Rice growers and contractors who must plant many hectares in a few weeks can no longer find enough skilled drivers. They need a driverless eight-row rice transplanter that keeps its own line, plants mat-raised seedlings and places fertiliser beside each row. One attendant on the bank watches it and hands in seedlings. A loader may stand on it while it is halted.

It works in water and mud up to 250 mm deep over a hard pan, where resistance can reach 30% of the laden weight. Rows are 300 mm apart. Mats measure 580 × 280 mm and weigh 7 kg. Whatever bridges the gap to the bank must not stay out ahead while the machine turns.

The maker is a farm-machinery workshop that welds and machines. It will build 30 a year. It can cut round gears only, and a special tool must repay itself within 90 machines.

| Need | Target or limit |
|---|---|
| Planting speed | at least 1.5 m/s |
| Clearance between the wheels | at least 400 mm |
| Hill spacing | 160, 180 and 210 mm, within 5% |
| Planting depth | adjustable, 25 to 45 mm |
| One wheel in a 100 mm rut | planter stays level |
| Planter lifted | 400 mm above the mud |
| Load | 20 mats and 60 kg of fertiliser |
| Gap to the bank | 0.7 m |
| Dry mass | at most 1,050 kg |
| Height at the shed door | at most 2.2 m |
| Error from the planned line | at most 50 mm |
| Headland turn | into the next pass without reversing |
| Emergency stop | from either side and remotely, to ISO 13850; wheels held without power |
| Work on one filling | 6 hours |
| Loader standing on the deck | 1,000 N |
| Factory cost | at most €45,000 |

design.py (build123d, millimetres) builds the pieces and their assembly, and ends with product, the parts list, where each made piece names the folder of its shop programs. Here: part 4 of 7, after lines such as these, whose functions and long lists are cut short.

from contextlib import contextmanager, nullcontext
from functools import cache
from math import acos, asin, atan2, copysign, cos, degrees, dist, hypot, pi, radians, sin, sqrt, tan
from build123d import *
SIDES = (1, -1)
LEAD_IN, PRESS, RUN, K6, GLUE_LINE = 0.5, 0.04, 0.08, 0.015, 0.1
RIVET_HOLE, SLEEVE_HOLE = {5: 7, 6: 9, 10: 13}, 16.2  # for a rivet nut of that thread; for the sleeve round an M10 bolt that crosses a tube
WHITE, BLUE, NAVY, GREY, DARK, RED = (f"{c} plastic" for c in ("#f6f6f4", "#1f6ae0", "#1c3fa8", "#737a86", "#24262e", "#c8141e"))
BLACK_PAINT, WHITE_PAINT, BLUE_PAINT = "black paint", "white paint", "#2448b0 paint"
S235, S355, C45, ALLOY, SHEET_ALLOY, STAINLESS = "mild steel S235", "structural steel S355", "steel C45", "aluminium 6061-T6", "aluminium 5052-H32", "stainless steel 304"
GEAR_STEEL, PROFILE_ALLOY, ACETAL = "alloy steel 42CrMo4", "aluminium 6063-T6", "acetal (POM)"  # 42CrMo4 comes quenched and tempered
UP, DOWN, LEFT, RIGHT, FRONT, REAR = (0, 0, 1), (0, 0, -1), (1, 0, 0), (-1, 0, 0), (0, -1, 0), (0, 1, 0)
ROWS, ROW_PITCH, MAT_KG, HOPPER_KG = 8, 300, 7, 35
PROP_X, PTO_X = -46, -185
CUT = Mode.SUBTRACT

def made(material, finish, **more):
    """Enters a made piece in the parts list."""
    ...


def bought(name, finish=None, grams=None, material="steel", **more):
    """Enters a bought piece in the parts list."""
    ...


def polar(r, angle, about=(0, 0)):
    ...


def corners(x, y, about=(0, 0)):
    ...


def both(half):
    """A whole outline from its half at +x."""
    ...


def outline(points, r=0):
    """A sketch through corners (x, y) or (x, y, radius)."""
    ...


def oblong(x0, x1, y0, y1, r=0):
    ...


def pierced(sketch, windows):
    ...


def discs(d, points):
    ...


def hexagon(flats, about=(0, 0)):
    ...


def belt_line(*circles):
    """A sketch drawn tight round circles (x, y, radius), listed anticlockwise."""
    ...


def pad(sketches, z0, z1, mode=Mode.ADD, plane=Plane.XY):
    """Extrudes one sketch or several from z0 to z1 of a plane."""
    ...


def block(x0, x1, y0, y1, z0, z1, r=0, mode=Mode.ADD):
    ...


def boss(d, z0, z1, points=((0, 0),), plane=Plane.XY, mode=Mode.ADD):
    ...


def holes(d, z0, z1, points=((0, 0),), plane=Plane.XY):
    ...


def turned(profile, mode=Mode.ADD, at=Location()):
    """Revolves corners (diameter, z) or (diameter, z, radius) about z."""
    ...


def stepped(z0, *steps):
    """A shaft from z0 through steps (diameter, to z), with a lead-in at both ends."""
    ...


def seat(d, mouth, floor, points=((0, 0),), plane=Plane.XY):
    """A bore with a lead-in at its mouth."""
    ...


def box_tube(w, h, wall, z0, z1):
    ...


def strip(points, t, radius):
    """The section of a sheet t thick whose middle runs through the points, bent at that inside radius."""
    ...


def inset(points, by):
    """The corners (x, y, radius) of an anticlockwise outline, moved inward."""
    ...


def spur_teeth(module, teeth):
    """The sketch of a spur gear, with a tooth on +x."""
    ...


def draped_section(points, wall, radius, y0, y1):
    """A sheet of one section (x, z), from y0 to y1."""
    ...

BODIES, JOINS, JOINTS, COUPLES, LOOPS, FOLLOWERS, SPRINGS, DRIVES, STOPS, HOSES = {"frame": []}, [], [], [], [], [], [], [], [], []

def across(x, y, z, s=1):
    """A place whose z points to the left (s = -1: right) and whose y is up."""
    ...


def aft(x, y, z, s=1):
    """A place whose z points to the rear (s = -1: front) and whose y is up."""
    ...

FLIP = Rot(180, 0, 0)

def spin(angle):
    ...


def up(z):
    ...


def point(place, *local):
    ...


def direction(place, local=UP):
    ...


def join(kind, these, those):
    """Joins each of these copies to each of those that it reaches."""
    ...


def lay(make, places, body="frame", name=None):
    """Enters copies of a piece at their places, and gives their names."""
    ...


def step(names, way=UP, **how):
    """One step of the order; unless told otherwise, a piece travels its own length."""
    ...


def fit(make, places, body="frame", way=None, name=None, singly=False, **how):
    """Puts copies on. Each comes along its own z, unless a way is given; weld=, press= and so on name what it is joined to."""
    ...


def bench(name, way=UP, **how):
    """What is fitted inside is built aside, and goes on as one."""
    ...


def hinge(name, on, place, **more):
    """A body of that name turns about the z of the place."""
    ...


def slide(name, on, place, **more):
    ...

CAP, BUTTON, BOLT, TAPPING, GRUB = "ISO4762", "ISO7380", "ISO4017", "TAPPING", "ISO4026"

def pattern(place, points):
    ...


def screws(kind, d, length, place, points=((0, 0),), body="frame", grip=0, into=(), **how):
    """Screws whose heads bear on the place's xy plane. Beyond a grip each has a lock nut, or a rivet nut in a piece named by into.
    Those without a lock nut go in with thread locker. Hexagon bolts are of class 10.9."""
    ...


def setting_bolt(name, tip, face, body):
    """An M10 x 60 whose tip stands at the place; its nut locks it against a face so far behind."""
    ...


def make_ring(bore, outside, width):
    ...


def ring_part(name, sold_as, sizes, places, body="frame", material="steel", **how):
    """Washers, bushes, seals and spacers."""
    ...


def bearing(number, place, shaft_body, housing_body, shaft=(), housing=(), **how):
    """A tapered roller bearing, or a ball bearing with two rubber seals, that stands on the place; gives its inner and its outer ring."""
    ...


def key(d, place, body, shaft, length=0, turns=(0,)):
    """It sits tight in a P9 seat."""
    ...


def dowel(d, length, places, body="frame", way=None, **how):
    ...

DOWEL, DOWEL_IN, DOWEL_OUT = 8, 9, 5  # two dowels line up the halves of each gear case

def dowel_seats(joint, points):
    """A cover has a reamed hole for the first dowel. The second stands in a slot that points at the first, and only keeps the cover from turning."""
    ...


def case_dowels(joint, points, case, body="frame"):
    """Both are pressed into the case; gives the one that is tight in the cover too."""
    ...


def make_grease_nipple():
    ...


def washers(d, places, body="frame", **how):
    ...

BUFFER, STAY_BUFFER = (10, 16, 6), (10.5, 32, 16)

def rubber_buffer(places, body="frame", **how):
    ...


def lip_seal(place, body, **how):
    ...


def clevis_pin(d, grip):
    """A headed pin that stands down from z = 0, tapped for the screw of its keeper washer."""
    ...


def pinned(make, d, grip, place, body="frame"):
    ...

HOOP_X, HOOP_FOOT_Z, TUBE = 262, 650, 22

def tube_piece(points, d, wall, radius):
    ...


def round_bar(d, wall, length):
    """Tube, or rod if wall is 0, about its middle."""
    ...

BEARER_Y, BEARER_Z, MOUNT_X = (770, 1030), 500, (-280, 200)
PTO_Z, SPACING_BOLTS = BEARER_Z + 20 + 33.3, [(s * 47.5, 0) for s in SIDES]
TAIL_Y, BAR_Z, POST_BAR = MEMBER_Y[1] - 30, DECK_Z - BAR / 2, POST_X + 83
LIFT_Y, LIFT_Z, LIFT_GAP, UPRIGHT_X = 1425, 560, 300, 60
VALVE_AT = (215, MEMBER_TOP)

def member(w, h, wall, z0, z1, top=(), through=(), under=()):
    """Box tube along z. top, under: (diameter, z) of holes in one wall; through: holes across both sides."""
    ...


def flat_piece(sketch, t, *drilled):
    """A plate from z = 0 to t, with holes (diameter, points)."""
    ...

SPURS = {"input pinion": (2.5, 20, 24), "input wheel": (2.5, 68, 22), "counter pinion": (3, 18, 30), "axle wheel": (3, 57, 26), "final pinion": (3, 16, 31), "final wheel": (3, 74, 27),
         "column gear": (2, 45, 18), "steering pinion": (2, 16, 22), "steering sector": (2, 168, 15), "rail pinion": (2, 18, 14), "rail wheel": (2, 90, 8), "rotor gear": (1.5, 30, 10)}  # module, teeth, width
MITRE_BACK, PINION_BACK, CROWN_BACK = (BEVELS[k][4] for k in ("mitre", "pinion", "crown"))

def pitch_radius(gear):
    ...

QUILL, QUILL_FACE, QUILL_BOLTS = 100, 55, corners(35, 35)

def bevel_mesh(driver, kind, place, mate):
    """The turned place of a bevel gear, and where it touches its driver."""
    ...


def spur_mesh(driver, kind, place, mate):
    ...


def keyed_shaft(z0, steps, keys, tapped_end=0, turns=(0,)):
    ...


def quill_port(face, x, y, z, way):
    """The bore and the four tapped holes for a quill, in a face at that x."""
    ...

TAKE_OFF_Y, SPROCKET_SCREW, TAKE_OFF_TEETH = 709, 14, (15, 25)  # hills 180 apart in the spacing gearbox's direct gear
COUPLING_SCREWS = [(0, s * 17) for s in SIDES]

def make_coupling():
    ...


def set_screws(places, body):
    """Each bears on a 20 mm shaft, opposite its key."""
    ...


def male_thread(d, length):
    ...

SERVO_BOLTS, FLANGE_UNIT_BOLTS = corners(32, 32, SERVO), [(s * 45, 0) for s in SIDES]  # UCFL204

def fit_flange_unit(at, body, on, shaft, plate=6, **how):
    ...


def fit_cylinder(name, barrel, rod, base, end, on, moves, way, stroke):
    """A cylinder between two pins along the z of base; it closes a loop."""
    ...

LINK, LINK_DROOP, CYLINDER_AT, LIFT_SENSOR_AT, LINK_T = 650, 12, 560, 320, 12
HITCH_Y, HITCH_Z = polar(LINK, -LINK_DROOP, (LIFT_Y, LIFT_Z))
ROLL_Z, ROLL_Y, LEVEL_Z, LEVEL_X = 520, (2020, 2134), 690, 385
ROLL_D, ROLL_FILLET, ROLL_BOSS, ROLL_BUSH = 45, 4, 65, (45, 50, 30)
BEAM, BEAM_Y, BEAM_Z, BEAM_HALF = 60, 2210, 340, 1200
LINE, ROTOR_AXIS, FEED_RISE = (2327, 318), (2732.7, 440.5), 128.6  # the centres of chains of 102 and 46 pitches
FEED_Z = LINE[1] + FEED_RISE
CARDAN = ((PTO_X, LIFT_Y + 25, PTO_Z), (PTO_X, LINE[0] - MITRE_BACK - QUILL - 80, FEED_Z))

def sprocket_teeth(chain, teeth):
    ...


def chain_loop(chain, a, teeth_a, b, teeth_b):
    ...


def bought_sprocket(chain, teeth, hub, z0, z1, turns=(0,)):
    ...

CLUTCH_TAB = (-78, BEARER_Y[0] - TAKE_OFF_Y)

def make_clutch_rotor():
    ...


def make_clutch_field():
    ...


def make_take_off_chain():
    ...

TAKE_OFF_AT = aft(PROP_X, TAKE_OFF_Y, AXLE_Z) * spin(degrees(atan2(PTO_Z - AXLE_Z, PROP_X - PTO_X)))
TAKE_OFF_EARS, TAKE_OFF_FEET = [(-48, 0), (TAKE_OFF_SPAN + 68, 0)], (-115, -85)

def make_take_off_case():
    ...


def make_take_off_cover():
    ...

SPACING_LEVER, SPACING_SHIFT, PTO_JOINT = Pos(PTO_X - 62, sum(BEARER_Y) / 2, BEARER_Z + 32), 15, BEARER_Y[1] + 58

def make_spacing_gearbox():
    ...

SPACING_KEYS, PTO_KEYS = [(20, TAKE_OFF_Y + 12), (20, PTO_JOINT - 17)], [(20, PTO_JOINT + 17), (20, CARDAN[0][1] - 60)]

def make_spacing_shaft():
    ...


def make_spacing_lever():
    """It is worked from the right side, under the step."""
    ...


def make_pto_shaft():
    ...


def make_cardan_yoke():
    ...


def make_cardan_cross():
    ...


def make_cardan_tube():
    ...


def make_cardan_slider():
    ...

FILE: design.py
def fit_take_off():
    line = aft(PTO_X, 0, PTO_Z)
    hinge("take-off", "frame", line * up(BEARER_Y[1]))
    with bench("spacing gearbox", path=[[0, 0, 140], [0, -70, 0], [260, 0, 0], [0, 0, 200]]):
        case, through, lever = lay(make_spacing_gearbox, Pos()), lay(make_spacing_shaft, line, "take-off"), lay(make_spacing_lever, SPACING_LEVER, "hill spacing")
        step(case + through + lever)
        hinge("hill spacing", "frame", SPACING_LEVER * up(-6), range=[-SPACING_SHIFT, SPACING_SHIFT], holds_by=case + lever)
        for d, y in SPACING_KEYS:
            key(d, line * up(y), "take-off", through)
        rotor = lay(make_clutch_rotor, line * up(TAKE_OFF_Y), "take-off")
        join("press", step(rotor + lay(make_clutch_field, line * up(TAKE_OFF_Y)), FRONT)[:1], through)
        fit(make_coupling, line * up(PTO_JOINT), "take-off")
    with bench("take-off shaft", REAR, travel=round(TAIL_Y - PTO_JOINT) + 50):
        shaft = fit(make_pto_shaft, line, "take-off")
        key(20, line * up(PTO_KEYS[0][1]), "take-off", shaft)
    set_screws([line * up(PTO_JOINT + u) for _, u in COUPLING_SCREWS], "take-off")
    screws(BOLT, 10, 40, [Pos(PTO_X, y, BEARER_Z + 35) for y in BEARER_Y], SPACING_BOLTS, grip=15, into=["Engine bearer"])
    screws(BUTTON, 6, 16, Pos(PTO_X - CLUTCH_TAB[0], BEARER_Y[0], BEARER_Z + 23), grip=3, into=["Engine bearer"])
    fit_flange_unit(line * up(TAIL_Y - 30), "take-off", "frame", shaft)
    key(20, line * up(PTO_KEYS[1][1]), "take-off", shaft)
    chain = fit(make_take_off_chain, aft(0, TAKE_OFF_Y, 0), in_place="threaded")
    fit(make_take_off_case, TAKE_OFF_AT, way=direction(TAKE_OFF_AT, FRONT), travel=80)
    screws(BUTTON, 5, 20, [Pos(x, BEARER_Y[0], BEARER_Z - 26) * FLIP for x in TAKE_OFF_FEET], grip=6, into=["Engine bearer"])
    fit(make_take_off_cover, TAKE_OFF_AT, way=direction(TAKE_OFF_AT, REAR), travel=70)
    screws(TAPPING, 4.2, 19, [TAKE_OFF_AT * Pos(x, 5, 0) * Rot(-90, 0, 0) for x, _ in TAKE_OFF_EARS])
    COUPLES.append({"follows": "take-off", "drive": "propeller", "between": rotor + ["Take off sprocket-1"], "belt": chain[0]})


def fit_cardan():
    front, rear = aft(*CARDAN[0]), aft(*CARDAN[1], -1)
    droop = degrees(atan2(CARDAN[0][2] - CARDAN[1][2], CARDAN[1][1] - CARDAN[0][1]))
    tube, slider = front * Rot(droop, 0, 0), rear * Rot(-droop, 0, 0)
    hinge("front cross", "take-off", front * Rot(0, 90, 0))
    hinge("cardan tube", "front cross", tube * Rot(90, 0, 0))
    slide("cardan slider", "cardan tube", tube * up(330), range=[-15, 30])
    hinge("rear cross", "cardan slider", slider * Rot(90, 0, 0))
    LOOPS.extend({"between": ["rear cross", "planter input"], "at": point(rear, s * 25, 0, 0), "axis": list(LEFT)} for s in SIDES)
    yokes = lay(make_cardan_yoke, front, "take-off") + lay(make_cardan_yoke, rear, "planter input")
    step(yokes + lay(make_cardan_cross, tube, "front cross") + lay(make_cardan_cross, slider, "rear cross")
         + lay(make_cardan_tube, tube * FLIP * spin(90), "cardan tube") + lay(make_cardan_slider, slider * FLIP * spin(90), "cardan slider"), REAR)
    set_screws([front * up(-60)], "take-off")


@made(S355, BLACK_PAINT)
def make_lift_link():
    """All four are alike; the upper pair takes the cylinder's pin and the sensor."""
    return flat_piece(belt_line((0, 0, 25), (LINK, 0, 25)), LINK_T, (23, [(0, 0), (LINK, 0)]), (20.2, [(CYLINDER_AT, 0)]), (3, [(LIFT_SENSOR_AT + x, 0) for x, _ in SENSOR_SCREWS]))


LOWER_LINK_X, UPPER_LINK_X = UPRIGHT_X + 8.5, UPRIGHT_X - LINK_T - 0.5


@made(S235, BLACK_PAINT)
def make_lower_brace():
    return member(80, 40, 4, -LOWER_LINK_X, LOWER_LINK_X)


@made(S235, BLACK_PAINT)
def make_upper_brace():
    return member(80, 40, 4, -UPPER_LINK_X, UPPER_LINK_X)


def pin_piece(d, grip):
    with BuildPart() as p:
        clevis_pin(d, grip)
    return p.part


GRIPS = {"lower": 2 * (LOWER_LINK_X + LINK_T) + 0.4, "upper": 2 * (UPRIGHT_X + 8), "cylinder": 2 * (UPPER_LINK_X + LINK_T), "float": 10}


@made(C45, "zinc steel")
def make_lower_pin():
    return pin_piece(20, GRIPS["lower"])


@made(C45, "zinc steel")
def make_upper_pin():
    return pin_piece(20, GRIPS["upper"])


@made(C45, "zinc steel")
def make_cylinder_pin():
    return pin_piece(20, GRIPS["cylinder"])


@made(C45, "zinc steel")
def make_float_pin():
    return pin_piece(10, GRIPS["float"])


LIFT_CYLINDER = "hydraulic cylinder 50/30 x 300, cross tubes for 20 mm pins, 180 bar"


@bought(LIFT_CYLINDER, BLACK_PAINT, 4600)
def make_lift_cylinder():
    with BuildPart() as p:
        boss(38, 0.5 - UPRIGHT_X, UPRIGHT_X - 0.5)
        boss(36, 8, 30, plane=Plane.YZ)
        boss(60, 30, 440, plane=Plane.YZ)
        boss(28, -42, -20, [(75, 0)], Plane.XZ)  # G3/8 port
        holes(20.1, -UPRIGHT_X, UPRIGHT_X)
        holes(30.1, 52, 440, plane=Plane.YZ)
    return p.part


@bought(LIFT_CYLINDER, "chrome", 3000)
def make_lift_cylinder_rod():
    with BuildPart() as p:
        boss(38, 0.5 - UPPER_LINK_X, UPPER_LINK_X - 0.5)
        boss(30, -425, -12, plane=Plane.YZ)
        holes(20.1, -UPRIGHT_X, UPRIGHT_X)
    return p.part


@bought("proportional lift valve with lock and relief valves, 100 bar, 12 V 2 A, G3/8 ports", "zinc steel", 2200)
def make_lift_valve():
    with BuildPart() as p:
        block(-48, 48, -25, 25, 0, 8, 4)
        block(-28, 28, -28, 28, 8, 70, 3)
        boss(38, 70, 120)
        holes(6.6, 0, 8, [(38, 0), (-38, 0)])
        sockets("Lift valve")
    return p.part


SENSOR_SCREWS = [(s * 19, 0) for s in SIDES]


@bought("sealed tilt sensor, 5 V, 0.5 to 4.5 V out, Superseal 3 socket", DARK, 30, "PA6")
def make_angle_sensor():
    with BuildPart() as p:
        pad(belt_line((-19, 0, 6), (19, 0, 6)), 0, 2)
        block(-13, 13, -13, 13, 0, 20, 4)
        holes(3.4, 0, 2, SENSOR_SCREWS)
        sockets("Angle sensor")
    return p.part


def fit_sensor(at, body):
    fit(make_angle_sensor, at, body)
    screws(BUTTON, 3, 6, at * up(2), SENSOR_SCREWS, body)


@made(S355, BLACK_PAINT)
def make_hitch_plate():
    low, high = HITCH_Z, HITCH_Z + LIFT_GAP
    edge = [(HITCH_Y - 30, low - 30, 26), (HITCH_Y + 30, low - 30, 26), (ROLL_Y[1] - 5, ROLL_Z - 55, 10), (ROLL_Y[1] - 5, high, 10), (HITCH_Y + 20, high + 30, 26), (HITCH_Y - 30, high + 30, 26), (ROLL_Y[0] - 2, ROLL_Z + 50, 40), (ROLL_Y[0] - 2, ROLL_Z - 50, 40)]
    return flat_piece(outline(edge), 8, (20.2, [(HITCH_Y, low), (HITCH_Y, high)]))


@made(S355, BLACK_PAINT)
def make_hitch_front():
    return flat_piece(oblong(-UPRIGHT_X, UPRIGHT_X, -47, 47), 8, (ROLL_BOSS + 0.2, [(0, 0)]))


@made(S355, BLACK_PAINT)
def make_hitch_back():
    return flat_piece(oblong(-UPRIGHT_X, UPRIGHT_X, -47, LEVEL_Z - ROLL_Z + 25), 8, (ROLL_BOSS + 0.2, [(0, 0)]), (11, [(0, LEVEL_Z - ROLL_Z)]))


@made(S355, BLACK_PAINT)
def make_roll_boss():
    (front, rear), (_, bore, length) = ROLL_Y, ROLL_BUSH
    with BuildPart() as p:
        stepped(front, (ROLL_BOSS, rear))
        holes(ROLL_D + 2, front, rear)
        seat(bore, front, front + length)
        seat(bore + 4, rear, rear - ROLL_FILLET)
        seat(bore, rear - ROLL_FILLET, rear - ROLL_FILLET - length)
    return p.part


def fit_lift():
    low, high = (across(0, LIFT_Y, LIFT_Z + z) * spin(-LINK_DROOP) for z in (0, LIFT_GAP))
    hinge("lift", "frame", low, range=[-18, 47], after={"levelling": 0})  # the floats go down to 65 over the hardpan
    hinge("upper link", "frame", high)
    hinge("hitch", "lift", low * Pos(LINK, 0))
    LOOPS.append({"between": ["upper link", "hitch"], "at": point(high, LINK, 0, 0), "axis": list(LEFT)})
    unit = fit_cylinder("lift cylinder", make_lift_cylinder, make_lift_cylinder_rod, low, point(high, CYLINDER_AT, 0, 0), "frame", "upper link", REAR, [-100, 200])
    DRIVES.append({"joint": "lift", "by": unit, "rated": 3100, "peak": 3450, "speed": 20, "brake": True})
    for body, at, x, brace, where in (("lift", low, LOWER_LINK_X, make_lower_brace, 400), ("upper link", high, UPPER_LINK_X, make_upper_brace, 170)):
        with bench(f"{body} weldment", REAR):
            plates = fit(make_lift_link, [at * up(x), at * up(-x - LINK_T)], body)
            fit(brace, at * Pos(where, 0), body, UP, weld=plates)
            ring_part("Link bush", "wrapped bush ISO 3547, 20 x 23 x 12", (20, 23, LINK_T), [at * Pos(u, 0) * Rot(90 - 90 * s, 0, 0) * up(x) for u in (0, LINK) for s in SIDES], body, "bronze", press=plates)
    with bench("hitch", REAR):
        plates = fit(make_hitch_plate, [across(x, 0, 0) for x in (UPRIGHT_X, -UPRIGHT_X - 8)], "hitch")
        webs = fit(make_hitch_front, aft(0, ROLL_Y[0] + 5, ROLL_Z), "hitch", FRONT, weld=plates) + fit(make_hitch_back, aft(0, ROLL_Y[1] - 13, ROLL_Z), "hitch", weld=plates)
        fit(make_levelling_boss, aft(0, ROLL_Y[1] - 5, LEVEL_Z), "hitch", weld=webs)
        tube = fit(make_roll_boss, aft(0, 0, ROLL_Z), "hitch", weld=webs)
        seats = [aft(0, ROLL_Y[0] + ROLL_BUSH[2], ROLL_Z, -1), aft(0, ROLL_Y[1] - ROLL_FILLET - ROLL_BUSH[2], ROLL_Z)]
        ring_part("Roll bush", "wrapped bush ISO 3547, 45 x 50 x 30", ROLL_BUSH, seats, "hitch", "bronze", press=tube)
    for make, grip, at, body in ((make_lower_pin, "lower", low, "frame"), (make_upper_pin, "upper", high, "frame"), (make_cylinder_pin, "cylinder", high * Pos(CYLINDER_AT, 0), "upper link"),
                                 (make_lower_pin, "lower", low * Pos(LINK, 0), "hitch"), (make_upper_pin, "upper", high * Pos(LINK, 0), "hitch")):
        pinned(make, 20, GRIPS[grip], at * up(GRIPS[grip] / 2), body)
    fit_sensor(high * Pos(LIFT_SENSOR_AT, 0, UPPER_LINK_X + LINK_T), "upper link")
    fit(make_lift_valve, Pos(VALVE_AT[0], TAIL_Y, VALVE_AT[1]), way=REAR)
    screws(CAP, 6, 30, Pos(VALVE_AT[0], TAIL_Y, VALVE_AT[1] + 8), [(38, 0), (-38, 0)], grip=8, into=["Tail member"])


# ---------------------------------------------------------------- planter frame and floats
SLOPE, LIP = 50, (2546, 438)
SECTION = Plane((0, *LIP), x_dir=(0, -cos(radians(SLOPE)), sin(radians(SLOPE))), z_dir=RIGHT).location  # x up the slope, y square to it
BED = SECTION * Plane((0, 0, 0), x_dir=UP, z_dir=REAR).location  # y up the slope, z square to it
ROW_X = [(k - (ROWS - 1) / 2) * ROW_PITCH for k in range(ROWS)]
CASE_X = [x + ROW_PITCH / 2 for x in ROW_X[::2]]
OPENER_X = [x + s * (ROW_PITCH / 2 + 45) for x in CASE_X for s in (-1, 1)]
BEAM_REAR, BEAM_TOP, LUG_Y = BEAM_Y + BEAM / 2, BEAM_Z + BEAM / 2, BEAM_Y - BEAM / 2 - 8
FOOT_BOLTS = [(x - 8, BEAM_Z + s * 14) for x in CASE_X + [PTO_X + 8] for s in SIDES]
STAY_X, CHANNELS, SLIDER_SCREWS = 600, (77, 565), (-37, -56)
FLOAT_Z, FLOAT_PIVOT, FLOAT_STOP, FLOAT_SWING = (255, 280), (2530, 335), 2385, (-2, 5)  # the swing is nose up, nose down
DEPTH_STEPS = [(16 * k, 7.5 * k) for k in range(-2, 3)]  # both pins of each float are moved: the claws go 20 to 50 under its sole
FLOAT_MOUNTS = {s: [0] + [s * (BEAM_HALF - 10 - STAY_X)] * abs(s) for s in (0, *SIDES)}  # a side float hangs on its stay and on an arm at the beam's end
FLOAT_SCREWS = [(32, y) for y in (2380, 2475, 2570)]
SHUTTLE, SCREW_LEAD, NUT_X, SCREW_END = 140, 28, 190, 385
FEED_LEVER_X, STAY_WAIST = ROW_X[3], 417
FEELER_X, FEELER_SCREWS = 75, [(s * 21, 0) for s in SIDES]
GUARD = [(1110, BEAM_Y, 0), (1410, BEAM_Y, 0), (1410, 2610, 0), (1362, 2660, 0)]


def on_slope(s, n):
    return tuple(point(SECTION, s, n, 0)[1:])


@made(S235, "grey paint")
def make_cross_beam():
    with BuildPart() as p:
        box_tube(BEAM, BEAM, 4, -BEAM_HALF, BEAM_HALF)
        holes(SLEEVE_HOLE, -BEAM, BEAM, [(z - BEAM_Z, x) for x, z in FOOT_BOLTS], Plane.YZ)
        holes(RIVET_HOLE[5], -BEAM, 0, [(0, FEELER_X + x) for x, _ in FEELER_SCREWS], Plane.YZ)
    return p.part


ARM_SOLE = BEAM_Z - BEAM / 2
ARM_TAIL = [*((LINE[0] - x, z, r) for x, z, r in both([(13, ARM_SOLE, 3), (13, LINE[1] + 13, 12)])), (2595, ARM_SOLE, 10), (2595, 360, 10), (2545, 374, 20)]


def depth_plate(edge, *drilled):
    """At each depth a hole for the pivot, and one for the pin that limits the float's swing."""
    return flat_piece(outline(edge), 6, (10.2, [(y + u, FLOAT_PIVOT[1] + v) for y in (FLOAT_STOP, FLOAT_PIVOT[0]) for u, v in DEPTH_STEPS]), *drilled)


@made(S355, "grey paint")
def make_stay():
    low, high = CHANNELS
    saddle_cut = [(BEAM_Y - x, z, r) for x, z, r in both([(BEAM / 2 + 0.15, ARM_SOLE, 0), (BEAM / 2 + 0.15, BEAM_TOP, 4.5)])]
    edge = [(BEAM_Y - 44, ARM_SOLE, 6), *saddle_cut, *ARM_TAIL, (*on_slope(low - 17, -26), 4), (*on_slope(low + 17, -26), 4), (2410, STAY_WAIST, 20), (BEAM_REAR, STAY_WAIST, 70),
            (*on_slope(high - 18, -26), 4), (*on_slope(high + 18, -26), 4), (*on_slope(high + 18, -72), 10), (BEAM_Y - 44, 420, 100)]
    return depth_plate(edge, (6, [on_slope(s, n) for s in CHANNELS for n in SLIDER_SCREWS]))


@made(S355, "grey paint")
def make_float_arm():
    return depth_plate([(BEAM_REAR, ARM_SOLE), *ARM_TAIL, (LINE[0], 390, 60), (BEAM_REAR, BEAM_TOP)])


@made(S355, "grey paint")
def make_headstock():
    return member(BEAM, BEAM, 4, BEAM_TOP, ROLL_Z + 50, top=[(ROLL_D, ROLL_Z)], under=[(ROLL_D, ROLL_Z)])


@made(S355, "steel")
def make_roll_shaft():
    """The loaded planter bends it with 550 N m: 62 MPa, and 110 in the fillet."""
    with BuildPart() as p:
        stepped(ROLL_Y[0] - 0.3, (ROLL_D - RUN, ROLL_Y[1]), (62, BEAM_Y - BEAM / 2), (ROLL_D - 0.2, BEAM_REAR + 6))
        fillet([e for e in p.edges().filter_by(GeomType.CIRCLE) if abs(e.arc_center.Z - ROLL_Y[1]) < 0.01 and e.radius < ROLL_D / 2], ROLL_FILLET)
        holes(12, ROLL_Y[0] - 1, ROLL_Y[0] + 36)
    return p.part


@made(S355, "grey paint")
def make_levelling_lug():
    return flat_piece(outline([(-45, BEAM_Z - 25), (45, BEAM_Z - 25), (18, LEVEL_Z + 18, 15), (-18, LEVEL_Z + 18, 15)]), 8, (11, [(0, LEVEL_Z)]))


@made(S355, "grey paint")
def make_levelling_boss():
    with BuildPart() as p:
        stepped(0, (20, 11.5))
        holes(10.5, 0, 11.5)
    return p.part


@made(S355, "grey paint")
def make_screw_bracket():
    edge = [(BEAM_Y - 25, BEAM_TOP), (BEAM_REAR + 10, BEAM_TOP), (LINE[0] + 62, FEED_Z - 30, 15), (LINE[0] + 62, FEED_Z + 16, 12),
            *((LINE[0] + x, FEED_Z + z, r) for x, z, r in both([(18, 16, 3), (18, -18, 17)])), (LINE[0] - 70, FEED_Z + 16, 20)]
    return flat_piece(outline(edge), 6, (11, [(LINE[0] + x, FEED_Z) for x, _ in FLANGE_UNIT_BOLTS]))


ROLLERS, ROLLER_D = ((135, -16), (480, -16)), 40
# At each end of the stroke the ratchet lever comes into the plane of a kicker, which lifts it 22 degrees between two picks: 10 of mat
RATCHET, RATCHET_ARM, RATCHET_BAR = SECTION * Pos(*ROLLERS[0], -FEED_LEVER_X) * spin(-82), 72, 54
KICKER_ARM, KICKER_T, KICKER_ANGLE = 72, 12, 56
KICKER_X = [FEED_LEVER_X + s * (SHUTTLE + (RATCHET_BAR - KICKER_T) / 2) for s in SIDES]
FEED_SHAFT_AT, FEED_MESH = bevel_mesh(aft(PTO_X, LINE[0], FEED_Z, -1), "mitre", across(PTO_X, LINE[0], FEED_Z) * spin(KICKER_ANGLE), "mitre")
FEED_SHAFT_TURN = degrees(atan2(*direction(FEED_SHAFT_AT, LEFT)[:0:-1]))


@made(C45, "zinc steel")
def make_feed_kicker():
    with BuildPart() as p:
        pad(belt_line((0, 0, 18), (*polar(KICKER_ARM, KICKER_ANGLE - FEED_SHAFT_TURN), 8)), -KICKER_T / 2, KICKER_T / 2)
        holes(20.1, -KICKER_T, KICKER_T)
        holes(4, -30, 30, plane=Plane.XZ)
    return p.part


def opener_slot():
    """Open to the rear from under the mud to above the water, so the air leaves freely and the granules drop into the furrow."""
    return oblong(-11, 11, 205, 335, 7)


@made(S235, "grey paint")
def make_opener():
    with BuildPart() as p:
        box_tube(30, 30, 2, 170, 400)
        split(bisect_by=Plane((0, 0, 215), z_dir=(0, -1, 1)))
        pad(opener_slot(), -16, -12, CUT, Plane.XZ)
    return p.part


@made(S355, WHITE_PAINT)
def make_planter_guard():
    return tube_piece(GUARD, TUBE, 2, 55)

def float_outline(s):
    """A head, with a tail behind each mount; x points outward on a side float."""
    inner, outer = (-260, FLOAT_MOUNTS[1][1] + 70) if s else (-250, 250)
    wing = [(outer, 2640, 45), (outer - 140, 2640, 45), (outer - 140, 2225, 25)] if s else [(outer, 2225, 40)]
    return [(inner, 2020, 70), ((inner + outer) / 2, 1985, 400), (outer, 2020, 70), *wing, (70, 2225, 25), (70, 2960, 45), (-70, 2960, 45), (-70, 2225, 25), (inner, 2225, 40)]


FLOAT_WALL, FLOAT_MIDDLE, BOW_Y, BOW_ANGLE, BOW_RADIUS = 3.5, sum(FLOAT_Z) / 2, 2130, 21, 150  # the bow turns up 55, like a ski
FLOAT_LINE = [polar(220, 180 - BOW_ANGLE, (BOW_Y, FLOAT_MIDDLE)), (BOW_Y, FLOAT_MIDDLE, BOW_RADIUS), (3000, FLOAT_MIDDLE)]


@cache
def float_body(s, wall=0):
    t = FLOAT_Z[1] - FLOAT_Z[0] - 2 * wall
    with BuildPart() as p:
        pad(strip([q[:2] for q in FLOAT_LINE], t, BOW_RADIUS - t / 2), -700, 700, plane=Plane.YZ)
        pad(outline([((s or 1) * x, y, r) for x, y, r in inset(float_outline(s), wall)]), 200, 400, Mode.INTERSECT)
        sides = [f for f in p.faces() if abs(f.normal_at().Z) < 0.01]
        fillet([e for f in sides for e in f.edges() if abs((e % 0.5).Z) < 0.9], 11 - wall)
    return p.part


def hollow_float(s):
    with BuildPart() as p:
        add(float_body(s))
        add(float_body(s, FLOAT_WALL), mode=CUT)
        holes(RIVET_HOLE[5], FLOAT_Z[1] - 8, FLOAT_Z[1], [(u + x, y) for u in FLOAT_MOUNTS[s] for x, y in FLOAT_SCREWS])
    return p.part


@made("HDPE", DARK)
def make_centre_float():
    return hollow_float(0)


@made("HDPE", DARK)
def make_left_float():
    return hollow_float(1)


@made("HDPE", DARK)
def make_right_float():
    return hollow_float(-1)


FLOAT_BRACKET = ([(5, FLOAT_PIVOT[1] + 25), (5, FLOAT_Z[1] + 1.5), (48, FLOAT_Z[1] + 1.5)], 3, 3)


@made(S235, "zinc steel")
def make_float_bracket():
    y, z = FLOAT_PIVOT
    ends = [polar(y - FLOAT_STOP, 180 - angle + copysign(0.2, angle), FLOAT_PIVOT) for angle in FLOAT_SWING]
    with BuildPart() as p:
        draped_section(*FLOAT_BRACKET, FLOAT_STOP - 43, 2590)
        holes(10.2, 0, 8, [(y + u, z) for u, _ in DEPTH_STEPS], Plane.YZ)
        pad([belt_line(*((at + u, high, 5.5) for at, high in ends)) for u, _ in DEPTH_STEPS], 0, 8, CUT, Plane.YZ)
        holes(5.5, FLOAT_Z[1], FLOAT_Z[1] + 3, FLOAT_SCREWS)
    return p.part


FEELER = "sealed spring-return linear position sensor, stroke 100, 20 N, 5 V, Superseal 3 socket"
FEELER_RANGE, FEELER_LENGTH, SENSOR_TOP = [-62, 38], 135, 125  # over all five depths the float needs -47 to 28


@bought(FEELER, DARK, 90, "PA6")
def make_float_sensor():
    """It presses the centre float on the soil, and reads its height against the beam. z runs to the front, y up"""
    with BuildPart() as p:
        block(-30, 30, -10, 10, 0, 4, 4)
        block(-12, 12, -18, SENSOR_TOP, 0, 24, 3)
        holes(8.1, BEAM_Z - FLOAT_Z[1] - FEELER_LENGTH - FEELER_RANGE[1], 18, [(0, 12)], Plane.XZ)
        holes(5.5, 0, 4, FEELER_SCREWS)
        sockets("Float sensor")
    return p.part


@bought(FEELER, "stainless steel", 35)
def make_float_feeler():
    with BuildPart() as p:
        turned([(0, 0), (8, 0, 3), (8, FEELER_LENGTH), (0, FEELER_LENGTH)])
    return p.part


# ---------------------------------------------------------------- feed case and chain cases
FEED_SPLIT, FEED_CHAIN_Z, FEED_TEETH, CASE_TEETH, HEX = 56, 70, 19, 13, 17
FEED_SCREWS = [(s * 43, 30) for s in SIDES] + [(s * 36, FEED_RISE + 38) for s in SIDES]
REACH = (ROTOR_AXIS[0] - LINE[0], ROTOR_AXIS[1] - LINE[1])
CASE_END, CASE_AXIS = hypot(*REACH), spin(degrees(atan2(REACH[1], REACH[0])))


def along_case(u, v, r=0):
    return (*point(CASE_AXIS, u, v, 0)[:2], r)


CASE_SCREWS = [along_case(u, v)[:2] for u, v in ((50, 4), (212, 4), (CASE_END - 6, -43))]
CASE_DOWELS, FEED_DOWELS, CASE_NIPPLE = [along_case(u, v)[:2] for u, v in ((85, 4), (CASE_END - 78, -39))], [(s * 44, 62) for s in SIDES], along_case(238, 0)[:2]
SHOE_U, SHOE_HIGH, SHOE_T, SHOE_SOCKET, SHOE_FOOT, CASE_BELLY = CASE_END - 48, 16, 25, 9, -40, -54
SHOE_AT = CASE_AXIS * Pos(SHOE_U, SHOE_FOOT) * Rot(90, 0, 0)  # z points down and out of the case
ROW_STOP_AT = CASE_AXIS * Pos(CASE_END - 6, 38, -10) * Rot(-90, 0, 0)
ARM_DIP, CLAW_TIP = 40, (148, 5)  # the arm's mean dip; a plug is 14 x 10
SHAFT_HOLE, GUARD_TUBE, GROMMET, GROMMET_OUT = 34, (25, 1), 5, 11.5  # a grommet: in the case, and outside it
SUN_SCREWS = [(s * 30, 0) for s in SIDES]
RAIL_SCREW_S = 42


@made(ALLOY, "aluminium")
def make_feed_case():
    face, foot = -MITRE_BACK - QUILL_FACE, BEAM_REAR - LINE[0]
    edge = [(foot, BEAM_Z - LINE[1] - 28, 3), (-35, -44, 30), (46, -44, 40), (60, FEED_RISE + 60, 55), (face, FEED_RISE + 60, 8), (face, FEED_RISE - 58, 5), (foot, FEED_RISE - 58, 12)]
    with BuildPart() as p:
        pad(outline(edge), -62, FEED_SPLIT)
        holes(88, -42, FEED_SPLIT, [(0, FEED_RISE)])
        seat(47, -42, -56, [(0, FEED_RISE)])
        holes(36, -57, 0, [(0, FEED_RISE)])
        seat(42, FEED_SPLIT, FEED_SPLIT - 9)
        holes(22, -62, 0, [(0, FEED_RISE)])
        holes(SHAFT_HOLE, -62, FEED_SPLIT)
        holes(DOWEL, FEED_SPLIT - DOWEL_IN, FEED_SPLIT, FEED_DOWELS)
        holes(6, FEED_SPLIT - 18, FEED_SPLIT, FEED_SCREWS)
        quill_port(-face - 10, face, FEED_RISE, 0, -1)
        holes(10, foot, foot + 25, [(z - LINE[1], 0) for _, z in FOOT_BOLTS[:2]], Plane.YZ)
    return p.part


@made(ALLOY, "aluminium")
def make_feed_cover():
    with BuildPart() as p:
        pad(belt_line((0, 0, 47), (0, FEED_RISE, 59)), FEED_SPLIT, 102)
        pad(belt_line((0, 0, 36), (0, FEED_RISE, 36)), FEED_SPLIT, 84, CUT)
        seat(42, 84, 93)
        seat(47, 84, 98, [(0, FEED_RISE)])
        holes(SHAFT_HOLE, 84, 102, [(0, 0), (0, FEED_RISE)])
        dowel_seats(FEED_SPLIT, FEED_DOWELS)
        holes(6.6, FEED_SPLIT, 102, FEED_SCREWS)
    return p.part


@made(C45, "steel")
def make_feed_shaft():
    with BuildPart() as p:
        add(keyed_shaft(KICKER_X[1] - PTO_X - 10, [(20, -42), (26, 22), (20, 136)], [(20, 41), (20, 69), (20, 120)]))
        holes(4, -10, 10, [(0, KICKER_X[1] - PTO_X)], Plane.XZ)
    return p.part


@bought("sprocket 06B-1, 19 teeth, bore 20 with keyway", "blackened steel", 140)
def make_feed_sprocket():
    return bought_sprocket("06B", FEED_TEETH, 28, -15, 14)


def sleeve_sprocket(teeth):
    with BuildPart() as p:
        sprocket_teeth("06B", teeth)
        stepped(-23, (25 + K6, -14), (29, 14), (25 + K6, 23))
        pad(hexagon(HEX + 0.1), -23, 23, CUT)
    return p.part


@made(C45, "steel")
def make_line_sprocket():
    return sleeve_sprocket(FEED_TEETH)


@made(C45, "steel")
def make_case_sprocket():
    return sleeve_sprocket(CASE_TEETH)


ROW_CLUTCH = "single-position dog clutch 60 N m in a sprocket 06B-1 of 13 teeth, 17 mm hexagon bore, thrown out by a pin on its face cam"


@bought(ROW_CLUTCH, "blackened steel", 190)
def make_row_clutch():
    """It halts two rows with their claws clear, and takes them up again in phase."""
    with BuildPart() as p:
        add(sleeve_sprocket(CASE_TEETH))
        pad(pierced(belt_line((0, 0, 17), (12, 0, 10)), discs(28, [(0, 0)])), -13, -7.5)
    return p.part


@bought("sealed indexing plunger M12, 6 mm pin, stroke 8, with rest position", DARK, 40, threads=male_thread(12, 11))
def make_row_stop():
    """Let in, its pin throws the row clutch out."""
    with BuildPart() as p:
        stepped(-14, (6, -11), (12, 14), (22, 32))
        pad(hexagon(14), 0, 6)
    return p.part


@made(ACETAL, WHITE)
def make_chain_shoe():
    """A bolt lifts it up to 20 under the slack strand, which takes up 5 of wear."""
    with BuildPart() as p:
        pad(outline(both([(15, 0, 5), (15, SHOE_HIGH - 3, 2), (0, SHOE_HIGH + 1, 30)])), -SHOE_T / 2, SHOE_T / 2)
        holes(10.2, -SHOE_SOCKET, 0, plane=Plane.XZ)
    return p.part


@bought("roller chain 06B-1, 46 pitches", "blackened steel", 180)
def make_feed_chain():
    return chain_loop("06B", (0, 0), FEED_TEETH, (0, FEED_RISE), FEED_TEETH)


@bought("roller chain 06B-1, 102 pitches", "blackened steel", 420)
def make_case_chain():
    return chain_loop("06B", (0, 0), CASE_TEETH, REACH, CASE_TEETH)


def hexagon_bar(flats, z0, z1, cross_holes=()):
    with BuildPart() as p:
        pad(hexagon(flats), z0, z1)
        for z in cross_holes:
            holes(4, -flats, flats, [(0, z)], Plane.XZ)
    return p.part


# The line shaft is three lengths that meet inside the sprockets' sleeves, so that the chain cases need not lie on one line.
LINE_PIN = 25.5  # from a sleeve's middle


@made(STAINLESS, "stainless steel")
def make_line_shaft():
    span = 2 * ROW_PITCH
    return hexagon_bar(HEX, 1, span - 1, (LINE_PIN, span - LINE_PIN))


LINE_GAPS = [(CASE_X[0] + 30, CASE_X[1] - 30), (CASE_X[1] + 30, PTO_X - 62), (PTO_X + 102, CASE_X[2] - 30), (CASE_X[2] + 30, CASE_X[3] - 30)]  # from case to case


def line_guard(k):
    return round_bar(*GUARD_TUBE, LINE_GAPS[k][1] - LINE_GAPS[k][0])


@made(PROFILE_ALLOY, "aluminium")
def make_line_guard():
    return line_guard(0)


@made(PROFILE_ALLOY, "aluminium")
def make_middle_line_guard():
    return line_guard(2)


@bought("sealing cap 34 x 5, NBR on steel", "black rubber", 8, "rubber NBR")
def make_line_cap():
    return round_bar(SHAFT_HOLE, 0, GROMMET)


def case_tail():
    edge = [(-112, -30, 40), (-86, CASE_BELLY, 20), (10, CASE_BELLY, 25), (38, -20, 30), (38, 38, 32), (-25, 38, 38), (-60, 30, 60)]
    return [along_case(CASE_END + u, v, r) for u, v, r in edge]


def case_wall(s):
    seat(42, s * 14, s * 23, [(0, 0), REACH])
    holes(SHAFT_HOLE, s * 14, s * 30, [(0, 0), REACH])
    holes(5, s * 17, s * 30, [polar(x, ARM_DIP, REACH) for x, _ in SUN_SCREWS])


@made(ALLOY, "aluminium")
def make_chain_case():
    foot, local = BEAM_REAR - LINE[0], lambda s, n: [a - b for a, b in zip(on_slope(s, n), LINE)]
    edge = [(foot, BEAM_Z - LINE[1] - 28, 3), along_case(-25, -30, 40), *case_tail(), along_case(226, 30, 15), (*local(22, -4), 2), (*local(56, -4), 2), (*local(56, -30), 10), along_case(150, 30, 15),
            along_case(0, 30, 60), (foot + 25, BEAM_Z - LINE[1] + 28, 20), (foot, BEAM_Z - LINE[1] + 28, 3)]
    with BuildPart() as p:
        pad(outline(edge), -30, 14)
        pad(pierced(belt_line((0, 0, 26), (*REACH, 26)), discs(16, CASE_SCREWS[:2] + CASE_DOWELS[:1])), -14, 14, CUT)
        pad(CASE_AXIS * oblong(SHOE_U - 16, SHOE_U + 16, SHOE_FOOT - 0.5, -15, 5.5), -14, 14, CUT)
        holes(10, 0, SHOE_FOOT - CASE_BELLY + 1, plane=Plane(SHOE_AT))
        holes(12, -18, 1, plane=Plane(ROW_STOP_AT))
        case_wall(-1)
        holes(6, -5, 14, CASE_SCREWS)
        holes(DOWEL, 14 - DOWEL_IN, 14, CASE_DOWELS)
        holes(10, foot, foot + 25, [(z - LINE[1], -8) for _, z in FOOT_BOLTS[:2]], Plane.YZ)
        holes(6, -19.5, -4, [(8, RAIL_SCREW_S)], Plane(across(0, *LINE).inverse() * BED))
    return p.part


@made(ALLOY, "aluminium")
def make_chain_case_cover():
    with BuildPart() as p:
        pad(outline([along_case(-31, -30, 29), *case_tail(), along_case(-31, 30, 29)]), 14, 30)
        case_wall(1)
        holes(6.6, 14, 30, CASE_SCREWS)
        dowel_seats(14, CASE_DOWELS)
        holes(6, 14, 30, [CASE_NIPPLE])
        pad([belt_line(along_case(a, 0, 22), along_case(b, 0, 22)) for a, b in ((116, 180), (270, 300))], 18, 30, CUT)
    return p.part


# ---------------------------------------------------------------- rotors and planting arms; z is measured from the chain case's middle
# Sun, idler and planet are alike, so a planet keeps its attitude. Its slot holds the crank of an arm whose axis lies 6 nearer the rotor's middle:
# the arm swings 30 degrees either way in a turn. It cuts the mat at a dip of 25, stands at 69 in the soil, and leaves the hill straight upward.
GEAR_Z, ROTOR_BACK, ROTOR_JOINT, ROTOR_WAIST, ROTOR_FACE, ARM_Z = 85, 61, 83, 124, 136, ROW_PITCH / 2
GEAR_TOP, WEB_Z, BUSH_Z, BUSH_LENGTH, JOURNAL = GEAR_Z + SPURS["rotor gear"][2], 102, 110, 20, 16
ARM_FOOT, ARM_TOP, ARM_HEX, SUN_HEX = ROTOR_FACE + 0.5, ARM_Z + 11.5, 12, 25
PLANET_RADIUS, ARM_OFFSET, ARM_CRANK, SLOT_WIDTH = 4 * pitch_radius("rotor gear"), 6, 12, 12
ARM_RADIUS, SLOT_DIP, ROTOR_DIP = PLANET_RADIUS - ARM_OFFSET, ARM_DIP - 60, 30  # the clutch stops the rotors at this dip, with the claws clear of mat and soil
ROTOR_HALF, ROTOR_SCREWS, ROTOR_GRUB_Z = 31, corners(0.75 * PLANET_RADIUS, 24), 112
IDLERS, PLANETS, ARMS = ([(s * r, 0) for s in SIDES] for r in (PLANET_RADIUS / 2, PLANET_RADIUS, ARM_RADIUS))
IDLER_BORE = 10.05  # the idlers' pins are pressed into the case; the idlers and the cover slip over them
BITE_SET = 4.5  # degrees that the sun flange turns either way in its slots; each takes 2 more or less of the mat
CAM_D, CAM_T, CAM_DWELL, CAM_REST, CAM_SCREWS, STROKE = 66, 6, 13.5, 10, {1: [polar(24, a) for a in (25, 120)], -1: [polar(24, a) for a in (60, 155)]}, 15
FOLLOWER_D, FOLLOWER_X = 4, CAM_DWELL - 2
CAM_LIFT = STROKE + 2.5  # the buffer takes the shot's 0.46 J in 1.6, so the pin never strikes the track
SPRING_X, COLLAR_X, GUIDE_X, WIPER_X, NOSE_X = 33, 53, 77, 89, 94
CLAW_T, CLAW_SLANT, CLAW_BEVEL, CLAW_SCREWS = 3, 14, 20, [(-84, 0), (-68, 0)]
PUSHER_SPRING = {"wire": 1.4, "outer": 14, "active_coils": 8, "free_length": 42, "fitted_length": COLLAR_X - SPRING_X}


def arm_dip(rotor_dip):
    return ARM_DIP + degrees(asin(ARM_OFFSET / ARM_CRANK * sin(radians(rotor_dip - SLOT_DIP))))


@made(C45, "zinc steel")
def make_rotor_shaft():
    return hexagon_bar(HEX, 0.5 - ROTOR_WAIST, ROTOR_WAIST - 0.5)


@made(S355, "zinc steel")
def make_sun_flange():
    with BuildPart() as p:
        pad(sun_flange_blank(), 0, 6)
        pad(hexagon(SUN_HEX), 0, 6, CUT)
    return p.part


def sun_flange_blank():
    slots = [belt_line((*polar(x, -BITE_SET), 2.75), (*polar(x, BITE_SET), 2.75)) for x, _ in SUN_SCREWS]
    return pierced(outline(both([(14, -24, 14), (39, -10, 5), (39, 10, 5), (14, 24, 14)])), slots + discs(SUN_HEX - 0.5, [(0, 0)]))


def rotor_teeth():
    module, teeth, _ = SPURS["rotor gear"]
    pad(spur_teeth(module, teeth), GEAR_Z, GEAR_TOP)


@made(C45, "steel")
def make_sun_gear():
    with BuildPart() as p:
        stepped(30.2, (30, ROTOR_JOINT), (33, GEAR_Z + 1))
        rotor_teeth()
        holes(21, 30, GEAR_TOP)
        pad(pierced(oblong(-20, 20, -20, 20), [hexagon(SUN_HEX + PRESS)]), 30, 36, CUT)
    return p.part


@made(GEAR_STEEL, "steel")
def make_idler_gear():
    with BuildPart() as p:
        rotor_teeth()
        boss(18, ROTOR_JOINT + 0.2, GEAR_Z)
        holes(IDLER_BORE, ROTOR_JOINT, GEAR_TOP)
    return p.part


@made(C45, "steel")
def make_planet_shaft():
    with BuildPart() as p:
        stepped(ROTOR_JOINT - BUSH_LENGTH + 0.5, (JOURNAL - RUN / 2, ROTOR_JOINT + 0.1), (26, GEAR_Z + 1))
        rotor_teeth()
        boss(41, GEAR_TOP, WEB_Z - 0.1)
        block(-25, 25, -SLOT_WIDTH / 2, SLOT_WIDTH / 2, GEAR_TOP + 0.3, WEB_Z, mode=CUT)
    return p.part


@made("phosphor bronze", "bronze")
def make_crank_block():
    half = SLOT_WIDTH / 2 - RUN / 4  # each is lapped to its slot
    return flat_piece(oblong(-6, 6, -half, half, 1), 6.4, (8.05, [(0, 0)]))


@made(GEAR_STEEL, "steel")
def make_arm_crank():
    with BuildPart() as p:
        stepped(WEB_Z, (37, BUSH_Z - 0.1), (JOURNAL - RUN / 2, ARM_TOP - 0.5))
        pad(pierced(oblong(-10, 10, -10, 10), [hexagon(ARM_HEX + PRESS)]), ARM_FOOT, ARM_TOP, CUT)
        holes(8, WEB_Z, BUSH_Z, [(ARM_CRANK, 0)])
        holes(6, ARM_TOP - 20, ARM_TOP)
    return p.part


def rotor_outline():
    return belt_line(*((*q, ROTOR_HALF) for q in PLANETS))


@made(ALLOY, "aluminium")
def make_rotor_case():
    with BuildPart() as p:
        pad(rotor_outline(), ROTOR_JOINT, ROTOR_WAIST)
        boss(80, ROTOR_WAIST - 4, ROTOR_FACE, ARMS)
        fillet([e for e in p.edges().filter_by(Axis.Z) if abs(abs(e.center().Y) - ROTOR_HALF) < 0.01 and e.length < 5], 10.5)
        for centre in [(0, 0)] + IDLERS:
            holes(51, ROTOR_JOINT, GEAR_TOP + 0.3, [centre])
        holes(51, ROTOR_JOINT, BUSH_Z, PLANETS)
        holes(JOURNAL + 2, BUSH_Z, ROTOR_FACE, ARMS)
        holes(CAM_D, ROTOR_FACE - CAM_T, ROTOR_FACE, ARMS)
        holes(72, ARM_FOOT - 3, ROTOR_FACE, ARMS)
        holes(4, ROTOR_FACE - CAM_T - 11, ROTOR_FACE, [(k * (ARM_RADIUS + x), k * s * y) for k in SIDES for s in SIDES for x, y in CAM_SCREWS[s]])  # for a left or a right cam
        holes(10, GEAR_TOP, ROTOR_JOINT + 23, IDLERS)
        pad(hexagon(HEX + 0.05), GEAR_TOP, ROTOR_WAIST, CUT)
        holes(5, ROTOR_JOINT, ROTOR_JOINT + 18, ROTOR_SCREWS)
        holes(6, -ROTOR_HALF, 0, [(0, ROTOR_GRUB_Z)], Plane.XZ)
        holes(6, 20, ROTOR_HALF, [(0, GEAR_Z + 5)], Plane.XZ)
    return p.part


@made(ALLOY, "aluminium")
def make_rotor_cover():
    with BuildPart() as p:
        pad(rotor_outline(), ROTOR_JOINT - 6, ROTOR_JOINT)
        pad(belt_line((*PLANETS[1], 14), (0, 0, 28), (*PLANETS[0], 14), (0, 0, 28)), ROTOR_BACK, ROTOR_JOINT)
        seat(42, ROTOR_JOINT, ROTOR_JOINT - 7)
        seat(47, ROTOR_BACK, ROTOR_BACK + 7)
        holes(37, ROTOR_BACK, ROTOR_JOINT)
        holes(JOURNAL + 2, ROTOR_JOINT - BUSH_LENGTH - 0.5, ROTOR_JOINT, PLANETS)
        holes(IDLER_BORE, ROTOR_JOINT - 8, ROTOR_JOINT, IDLERS)
        holes(5.5, ROTOR_JOINT - 6, ROTOR_JOINT, ROTOR_SCREWS)
    return p.part


@made(GEAR_STEEL, "steel")
def make_pusher_cam():
    """The pusher's pin runs inside it. It draws the pusher back in half a turn, holds it through the cut and the way down, and lets it fly at the bottom. It is turned over for a right rotor."""
    r, centre = CAM_DWELL + CAM_LIFT / 2, polar(CAM_LIFT / 2, -CAM_REST)
    lip, foot, back = (CAM_DWELL, 0), (centre[0] + sqrt(r ** 2 - centre[1] ** 2), 0), polar(CAM_DWELL, 180 - CAM_REST)
    track = Face(Wire([Edge.make_line(lip, foot), Edge.make_three_point_arc(foot, polar(r, -90, centre), back), Edge.make_three_point_arc(back, (0, CAM_DWELL), lip)]))
    with BuildPart() as p:
        boss(CAM_D - RUN, 0, CAM_T)
        pad(track.fillet_2d(3.2, [track.vertices().sort_by(Axis.X)[-1]]), 0, CAM_T, CUT)
        holes(4.3, 0, CAM_T, CAM_SCREWS[1] + CAM_SCREWS[-1])
        holes(8, CAM_T - 2.5, CAM_T, CAM_SCREWS[1])
        holes(8, 0, 2.5, CAM_SCREWS[-1])
    return p.part


def claw_place(s):
    """On the arm whose claw lies toward s in y."""
    return Pos(CLAW_TIP[0], s * CLAW_TIP[1], ARM_Z) * Rot(-90 * s, 0, 0) * Rot(0, CLAW_SLANT, 0)


def planting_arm(s):
    seat_at = lambda x: CLAW_TIP[1] + (CLAW_TIP[0] - x) * tan(radians(CLAW_SLANT))
    edge = [(-14, -14, 13), (NOSE_X, -14, 2), (NOSE_X, seat_at(NOSE_X), 2), (56, seat_at(56), 7), (40, 14, 12), (-14, 14, 13)]
    with BuildPart() as p:
        pad(outline([(x, s * y, r) for x, y, r in edge]), ARM_FOOT, ARM_TOP)
        pad(outline([(x, s * y, r) for x, y, r in [(-37, -37, 36.9), (20, -37, 36), (36, -14, 12), *edge[1:3], (30, seat_at(30), 12), (10, 37, 20), (-37, 37, 36.9)]]), ARM_FOOT, ARM_FOOT + 4.5)
        pad(hexagon(ARM_HEX), ARM_FOOT, ARM_TOP, CUT)
        holes(8, 0, SPRING_X, [(0, ARM_Z)], Plane.YZ)
        holes(16, SPRING_X, NOSE_X, [(0, ARM_Z)], Plane.YZ)
        pad(pin_slot(), ARM_FOOT, ARM_Z + 4.5, CUT)
        holes(5, -10.5, 0, CLAW_SCREWS, Plane(claw_place(s)))
    return p.part


def pin_slot():
    return belt_line((FOLLOWER_X - 1, 0, FOLLOWER_D / 2 + 0.1), (FOLLOWER_X + CAM_LIFT, 0, FOLLOWER_D / 2 + 0.1))


@made(ALLOY, BLUE_PAINT)
def make_left_arm():
    return planting_arm(-1)


@made(ALLOY, BLUE_PAINT)
def make_right_arm():
    return planting_arm(1)


@made("stainless steel 420", "stainless steel")
def make_claw():
    half = [(-92, -7, 2), (0, -7), (0, -4.5), (-30, -2.5, 2)]
    with BuildPart() as p:
        pad(outline(half + [(x, -y, *r) for x, y, *r in half[::-1]]), 0, CLAW_T)
        holes(5.5, 0, CLAW_T, CLAW_SCREWS)
        split(bisect_by=Plane(Rot(0, CLAW_BEVEL, 0)), keep=Keep.BOTTOM)
    return p.part


@made("stainless steel 420", "stainless steel")
def make_pusher():
    with BuildPart() as p:
        stepped(FOLLOWER_X - 4, (8 - RUN, COLLAR_X), (15, COLLAR_X + 3), (8 - RUN, CLAW_TIP[0] - STROKE))  # fired, it is flush with the claw's tips
        holes(FOLLOWER_D, -5, 5, [(0, FOLLOWER_X)], Plane.YZ)
    return p.part


@made("stainless spring steel 301", "stainless steel")
def make_pusher_spring():
    """It presses with 46 N, and still 15 when it has fired, which takes 6 ms."""
    return make_ring(PUSHER_SPRING["outer"] - 2 * PUSHER_SPRING["wire"], PUSHER_SPRING["outer"], PUSHER_SPRING["fitted_length"])


def fit_arm(arm, s, centre, crank, cam):
    line = centre * up(ARM_Z) * Rot(0, 90, 0)
    pusher = slide(arm.replace("arm", "pusher"), arm, line * up(GUIDE_X + 6), range=[-0.5, STROKE])
    with bench(arm, direction(centre)):
        housing = fit(make_left_arm if s > 0 else make_right_arm, centre, arm)
        spring = fit(make_pusher_spring, line * up(SPRING_X), arm, travel=60)
        rod = fit(make_pusher, line, pusher, travel=90)
        pin = dowel(FOLLOWER_D, 22, centre * Pos(FOLLOWER_X, 0, ARM_Z + 3) * FLIP, pusher, press=rod)
        buffer = rubber_buffer(line * up(GUIDE_X - BUFFER[2]), arm, press=housing, travel=60)  # the pusher's collar strikes it
        ring_part("Pusher guide", "sintered bronze bush 8 x 16 x 12", (8, 16, WIPER_X - GUIDE_X), line * up(GUIDE_X), arm, "bronze", press=housing, travel=60)
        ring_part("Pusher seal", "rod seal with wiper lip 8 x 16 x 5, NBR", (8 - RUN, 16, NOSE_X - WIPER_X), line * up(WIPER_X), arm, "rubber NBR", press=housing, travel=60)
        fit(make_claw, centre * claw_place(-s), arm, travel=15)
        screws(BUTTON, 5, 10, centre * claw_place(-s) * up(CLAW_T), CLAW_SCREWS, arm)
    join("press", housing, crank)
    washers(6, centre * up(ARM_TOP), arm)
    screws(BUTTON, 6, 16, centre * up(ARM_TOP + 1.6), body=arm)
    FOLLOWERS.append({"joint": pusher, "between": pin + cam, "toward": 1})
    STOPS.append({"joint": pusher, "at": STROKE, "between": rod + buffer})
    SPRINGS.append({"copy": spring[0], "from": [arm, point(line, 0, 0, SPRING_X)], "to": [pusher, point(line, 0, 0, COLLAR_X)]})


def fit_rotor(row, x, s, rotor):
    """The rotor on side s of the chain case at x."""
    level, inward = Plane((x, *ROTOR_AXIS), x_dir=FRONT, z_dir=(s, 0, 0)).location, (-s, 0, 0)
    place = lambda radius, turn, dip: level * Pos(*polar(radius, s * turn)) * spin(s * dip)
    at, still, flange_at = (place(0, 0, dip) for dip in (ROTOR_DIP, SLOT_DIP, ARM_DIP))
    bushes = lambda places, into, **how: ring_part("Rotor bush", "wrapped bush ISO 3547, 16 x 18 x 20", (JOURNAL, JOURNAL + 2, BUSH_LENGTH), places, rotor, "bronze", press=into, **how)
    flange = fit(make_sun_flange, flange_at * up(30), "levelling")
    screws(BOLT, 5, 16, flange_at * up(36), SUN_SCREWS, "levelling")
    with bench(f"rotor of row {row}", (s, 0, 0), travel=100):
        case = fit(make_rotor_case, at, rotor)
        dowel(10, 30, pattern(at * up(ROTOR_JOINT - 7), IDLERS), rotor, inward, press=case)
        bushes(pattern(at * up(BUSH_Z), ARMS), case, travel=30)
        sun = fit(make_sun_gear, still, "levelling", inward)
        arms = []
        for letter, turn in (("a", ROTOR_DIP), ("b", ROTOR_DIP + 180)):
            idler_at = spur_mesh(still, "rotor gear", place(PLANET_RADIUS / 2, turn, 0), "rotor gear")[0]
            planet_at, centre = place(PLANET_RADIUS, turn, SLOT_DIP), place(ARM_RADIUS, turn, arm_dip(turn))
            crank_at = centre * spin(s * (SLOT_DIP - ARM_DIP))
            block_at = Plane(point(crank_at, ARM_CRANK, 0, GEAR_TOP + 0.45), x_dir=direction(planet_at, LEFT), z_dir=(s, 0, 0)).location
            idler, planet, arm = (hinge(f"{name} {row}{letter}", rotor, across(*point(on, 0, 0, z))) for name, on, z in
                                  (("idler", idler_at, GEAR_Z + 5), ("planet", planet_at, ROTOR_JOINT - 10), ("arm", centre, BUSH_Z + 10)))
            out = point(planet_at.inverse() * block_at)[0]
            shoe = slide(f"crank block {row}{letter}", planet, block_at * up(3) * Rot(0, 90, 0), range=[ARM_CRANK + k * (ARM_OFFSET + 0.1) - out for k in (-1, 1)])
            with bench(f"crank {row}{letter}", inward, travel=80):
                crank = fit(make_arm_crank, crank_at, arm)
                dowel(8, 14, crank_at * Pos(ARM_CRANK, 0, BUSH_Z - 0.3) * FLIP, arm, press=crank)
            fit(make_crank_block, block_at, shoe, inward, travel=20)
            wheel, slotted = fit(make_idler_gear, idler_at, idler, inward, travel=20), fit(make_planet_shaft, planet_at, planet, inward)
            COUPLES.append({"follows": idler, "drive": rotor, "ratio": 1, "between": wheel + sun, "planet": True})
            COUPLES.append({"follows": planet, "drive": idler, "ratio": -1, "between": slotted + wheel})
            LOOPS.append({"between": [shoe, arm], "at": point(block_at, 0, 0, 3), "axis": list(LEFT)})
            arms.append((arm, centre, crank, place(ARM_RADIUS, turn, turn)))
        outer = bearing(6806, still * up(ROTOR_JOINT - 7), "levelling", rotor, sun, way=inward, travel=55)[1]
        with bench(f"rotor cover of row {row}", inward, travel=55):
            cover = fit(make_rotor_cover, at, rotor)
            bushes(pattern(at * up(ROTOR_JOINT - BUSH_LENGTH), PLANETS), cover)
            lip_seal(at * up(ROTOR_BACK + 7) * FLIP, rotor, press=cover)
        join("press", cover, outer)
        screws(BUTTON, 5, 20, at * up(ROTOR_JOINT - 6) * FLIP, ROTOR_SCREWS, rotor)
        fit(make_grease_nipple, at * Pos(0, -ROTOR_HALF, GEAR_Z + 5) * Rot(90, 0, 0), rotor)
        for arm, centre, crank, cam_at in arms:
            cam = fit(make_pusher_cam, cam_at * up(ROTOR_FACE - CAM_T / 2) * Rot(90 - 90 * s, 0, 0) * up(-CAM_T / 2), rotor, (s, 0, 0))
            screws(BUTTON, 4, 12, cam_at * up(ROTOR_FACE - 2.5), [(u, s * v) for u, v in CAM_SCREWS[s]], rotor)
            ring_part("Arm seal", "steel-backed face seal 66 x 72 x 3.4, NBR", (CAM_D, 72, 3.4), cam_at * up(ARM_FOOT - 3), rotor, "rubber NBR", press=case, travel=30)  # the arm presses its lip down by 0.4
            fit_arm(arm, s, centre, crank, cam)
    screws(GRUB, 6, 10, at * Pos(0, HEX / 2 + 10, ROTOR_GRUB_Z) * Rot(-90, 0, 0), body=rotor)


def fit_planting_unit(k):
    """It slides onto its length of the line shaft, from the machine's side."""
    x, out = CASE_X[k], (int(copysign(1, CASE_X[k])), 0, 0)
    at, end = across(x, *LINE), across(x, *ROTOR_AXIS) * spin(ROTOR_DIP)
    rotor = hinge(f"rotor shaft {k + 1}", "levelling", end)
    if k != 2:
        start = across(CASE_X[min(k, 2)], *LINE)
        with bench(f"line shaft {k + 1}", out, travel=35) if k != 1 else nullcontext():  # the middle length goes through the feed case before it is pinned
            shaft = fit(make_line_shaft, start, "line shaft", out, travel=2 * ROW_PITCH)
            dowel(4, 22, [start * up(u) * Rot(90, 0, 0) * up(-11) for u in (LINE_PIN, 2 * ROW_PITCH - LINE_PIN)], "line shaft", press=shaft)
    near, far = (across(u, *LINE, s) * up(-GROMMET) for u, s in list(zip(LINE_GAPS[k], SIDES))[::out[0]])
    cases = lambda: [copy for copy in BODIES["levelling"] if copy.startswith(("Chain case", "Feed case", "Feed cover"))]
    grommet = lambda place: ring_part("Guard grommet", "rubber sleeve 25 x 34 x 16.5, NBR", (GUARD_TUBE[0], SHAFT_HOLE, GROMMET + GROMMET_OUT), place, "levelling", "rubber NBR", press=cases())
    sleeve = grommet(near)  # beside the feed case the two grommets meet
    tube = fit(make_middle_line_guard if k == 2 else make_line_guard, across(sum(LINE_GAPS[k]) / 2, *LINE), "levelling", out, press=sleeve) if k != 1 else []
    with bench(f"planting unit {k + 1}", path=[[out[0] * 45, 0, 0], [0, 150, 0]]):
        case = fit(make_chain_case, at, "levelling")
        sprockets, outer = [], case_dowels(at * up(14), CASE_DOWELS, case, "levelling")
        for make, place, body in ((make_row_clutch, end, rotor), (make_case_sprocket, at, "line shaft")):
            inner = bearing(6905, place * up(-23), body, "levelling", (), case)[0]
            sprockets += fit(make, place, body, press=inner)
            outer += bearing(6905, place * up(14), body, "levelling", sprockets[-1:])[1]
        chain = fit(make_case_chain, at, "levelling", in_place="threaded")
        fit(make_chain_shoe, at * CASE_AXIS * Pos(SHOE_U, SHOE_FOOT), "levelling")
        setting_bolt(f"chain adjuster {k + 1}", at * SHOE_AT * up(-SHOE_SOCKET), SHOE_SOCKET + SHOE_FOOT - CASE_BELLY, "levelling")
        fit(make_row_stop, at * ROW_STOP_AT, "levelling")
        fit(make_chain_case_cover, at, "levelling", press=outer)
        screws(CAP, 6, 30, at * up(30), CASE_SCREWS, "levelling")
        fit(make_grease_nipple, at * Pos(*CASE_NIPPLE, 30), "levelling")
        join("press", grommet(far), tube)
        if not k % 3:
            fit(make_line_cap, across(x, *LINE, out[0]) * up(30 - GROMMET / 2), "levelling", press=cases())
        fit(make_rotor_shaft, end, rotor)
        for row, s in ((2 * k + 1, -1), (2 * k + 2, 1)):
            fit_rotor(row, x, s, rotor)
    COUPLES.append({"follows": rotor, "drive": "line shaft", "between": sprockets, "belt": chain[0]})
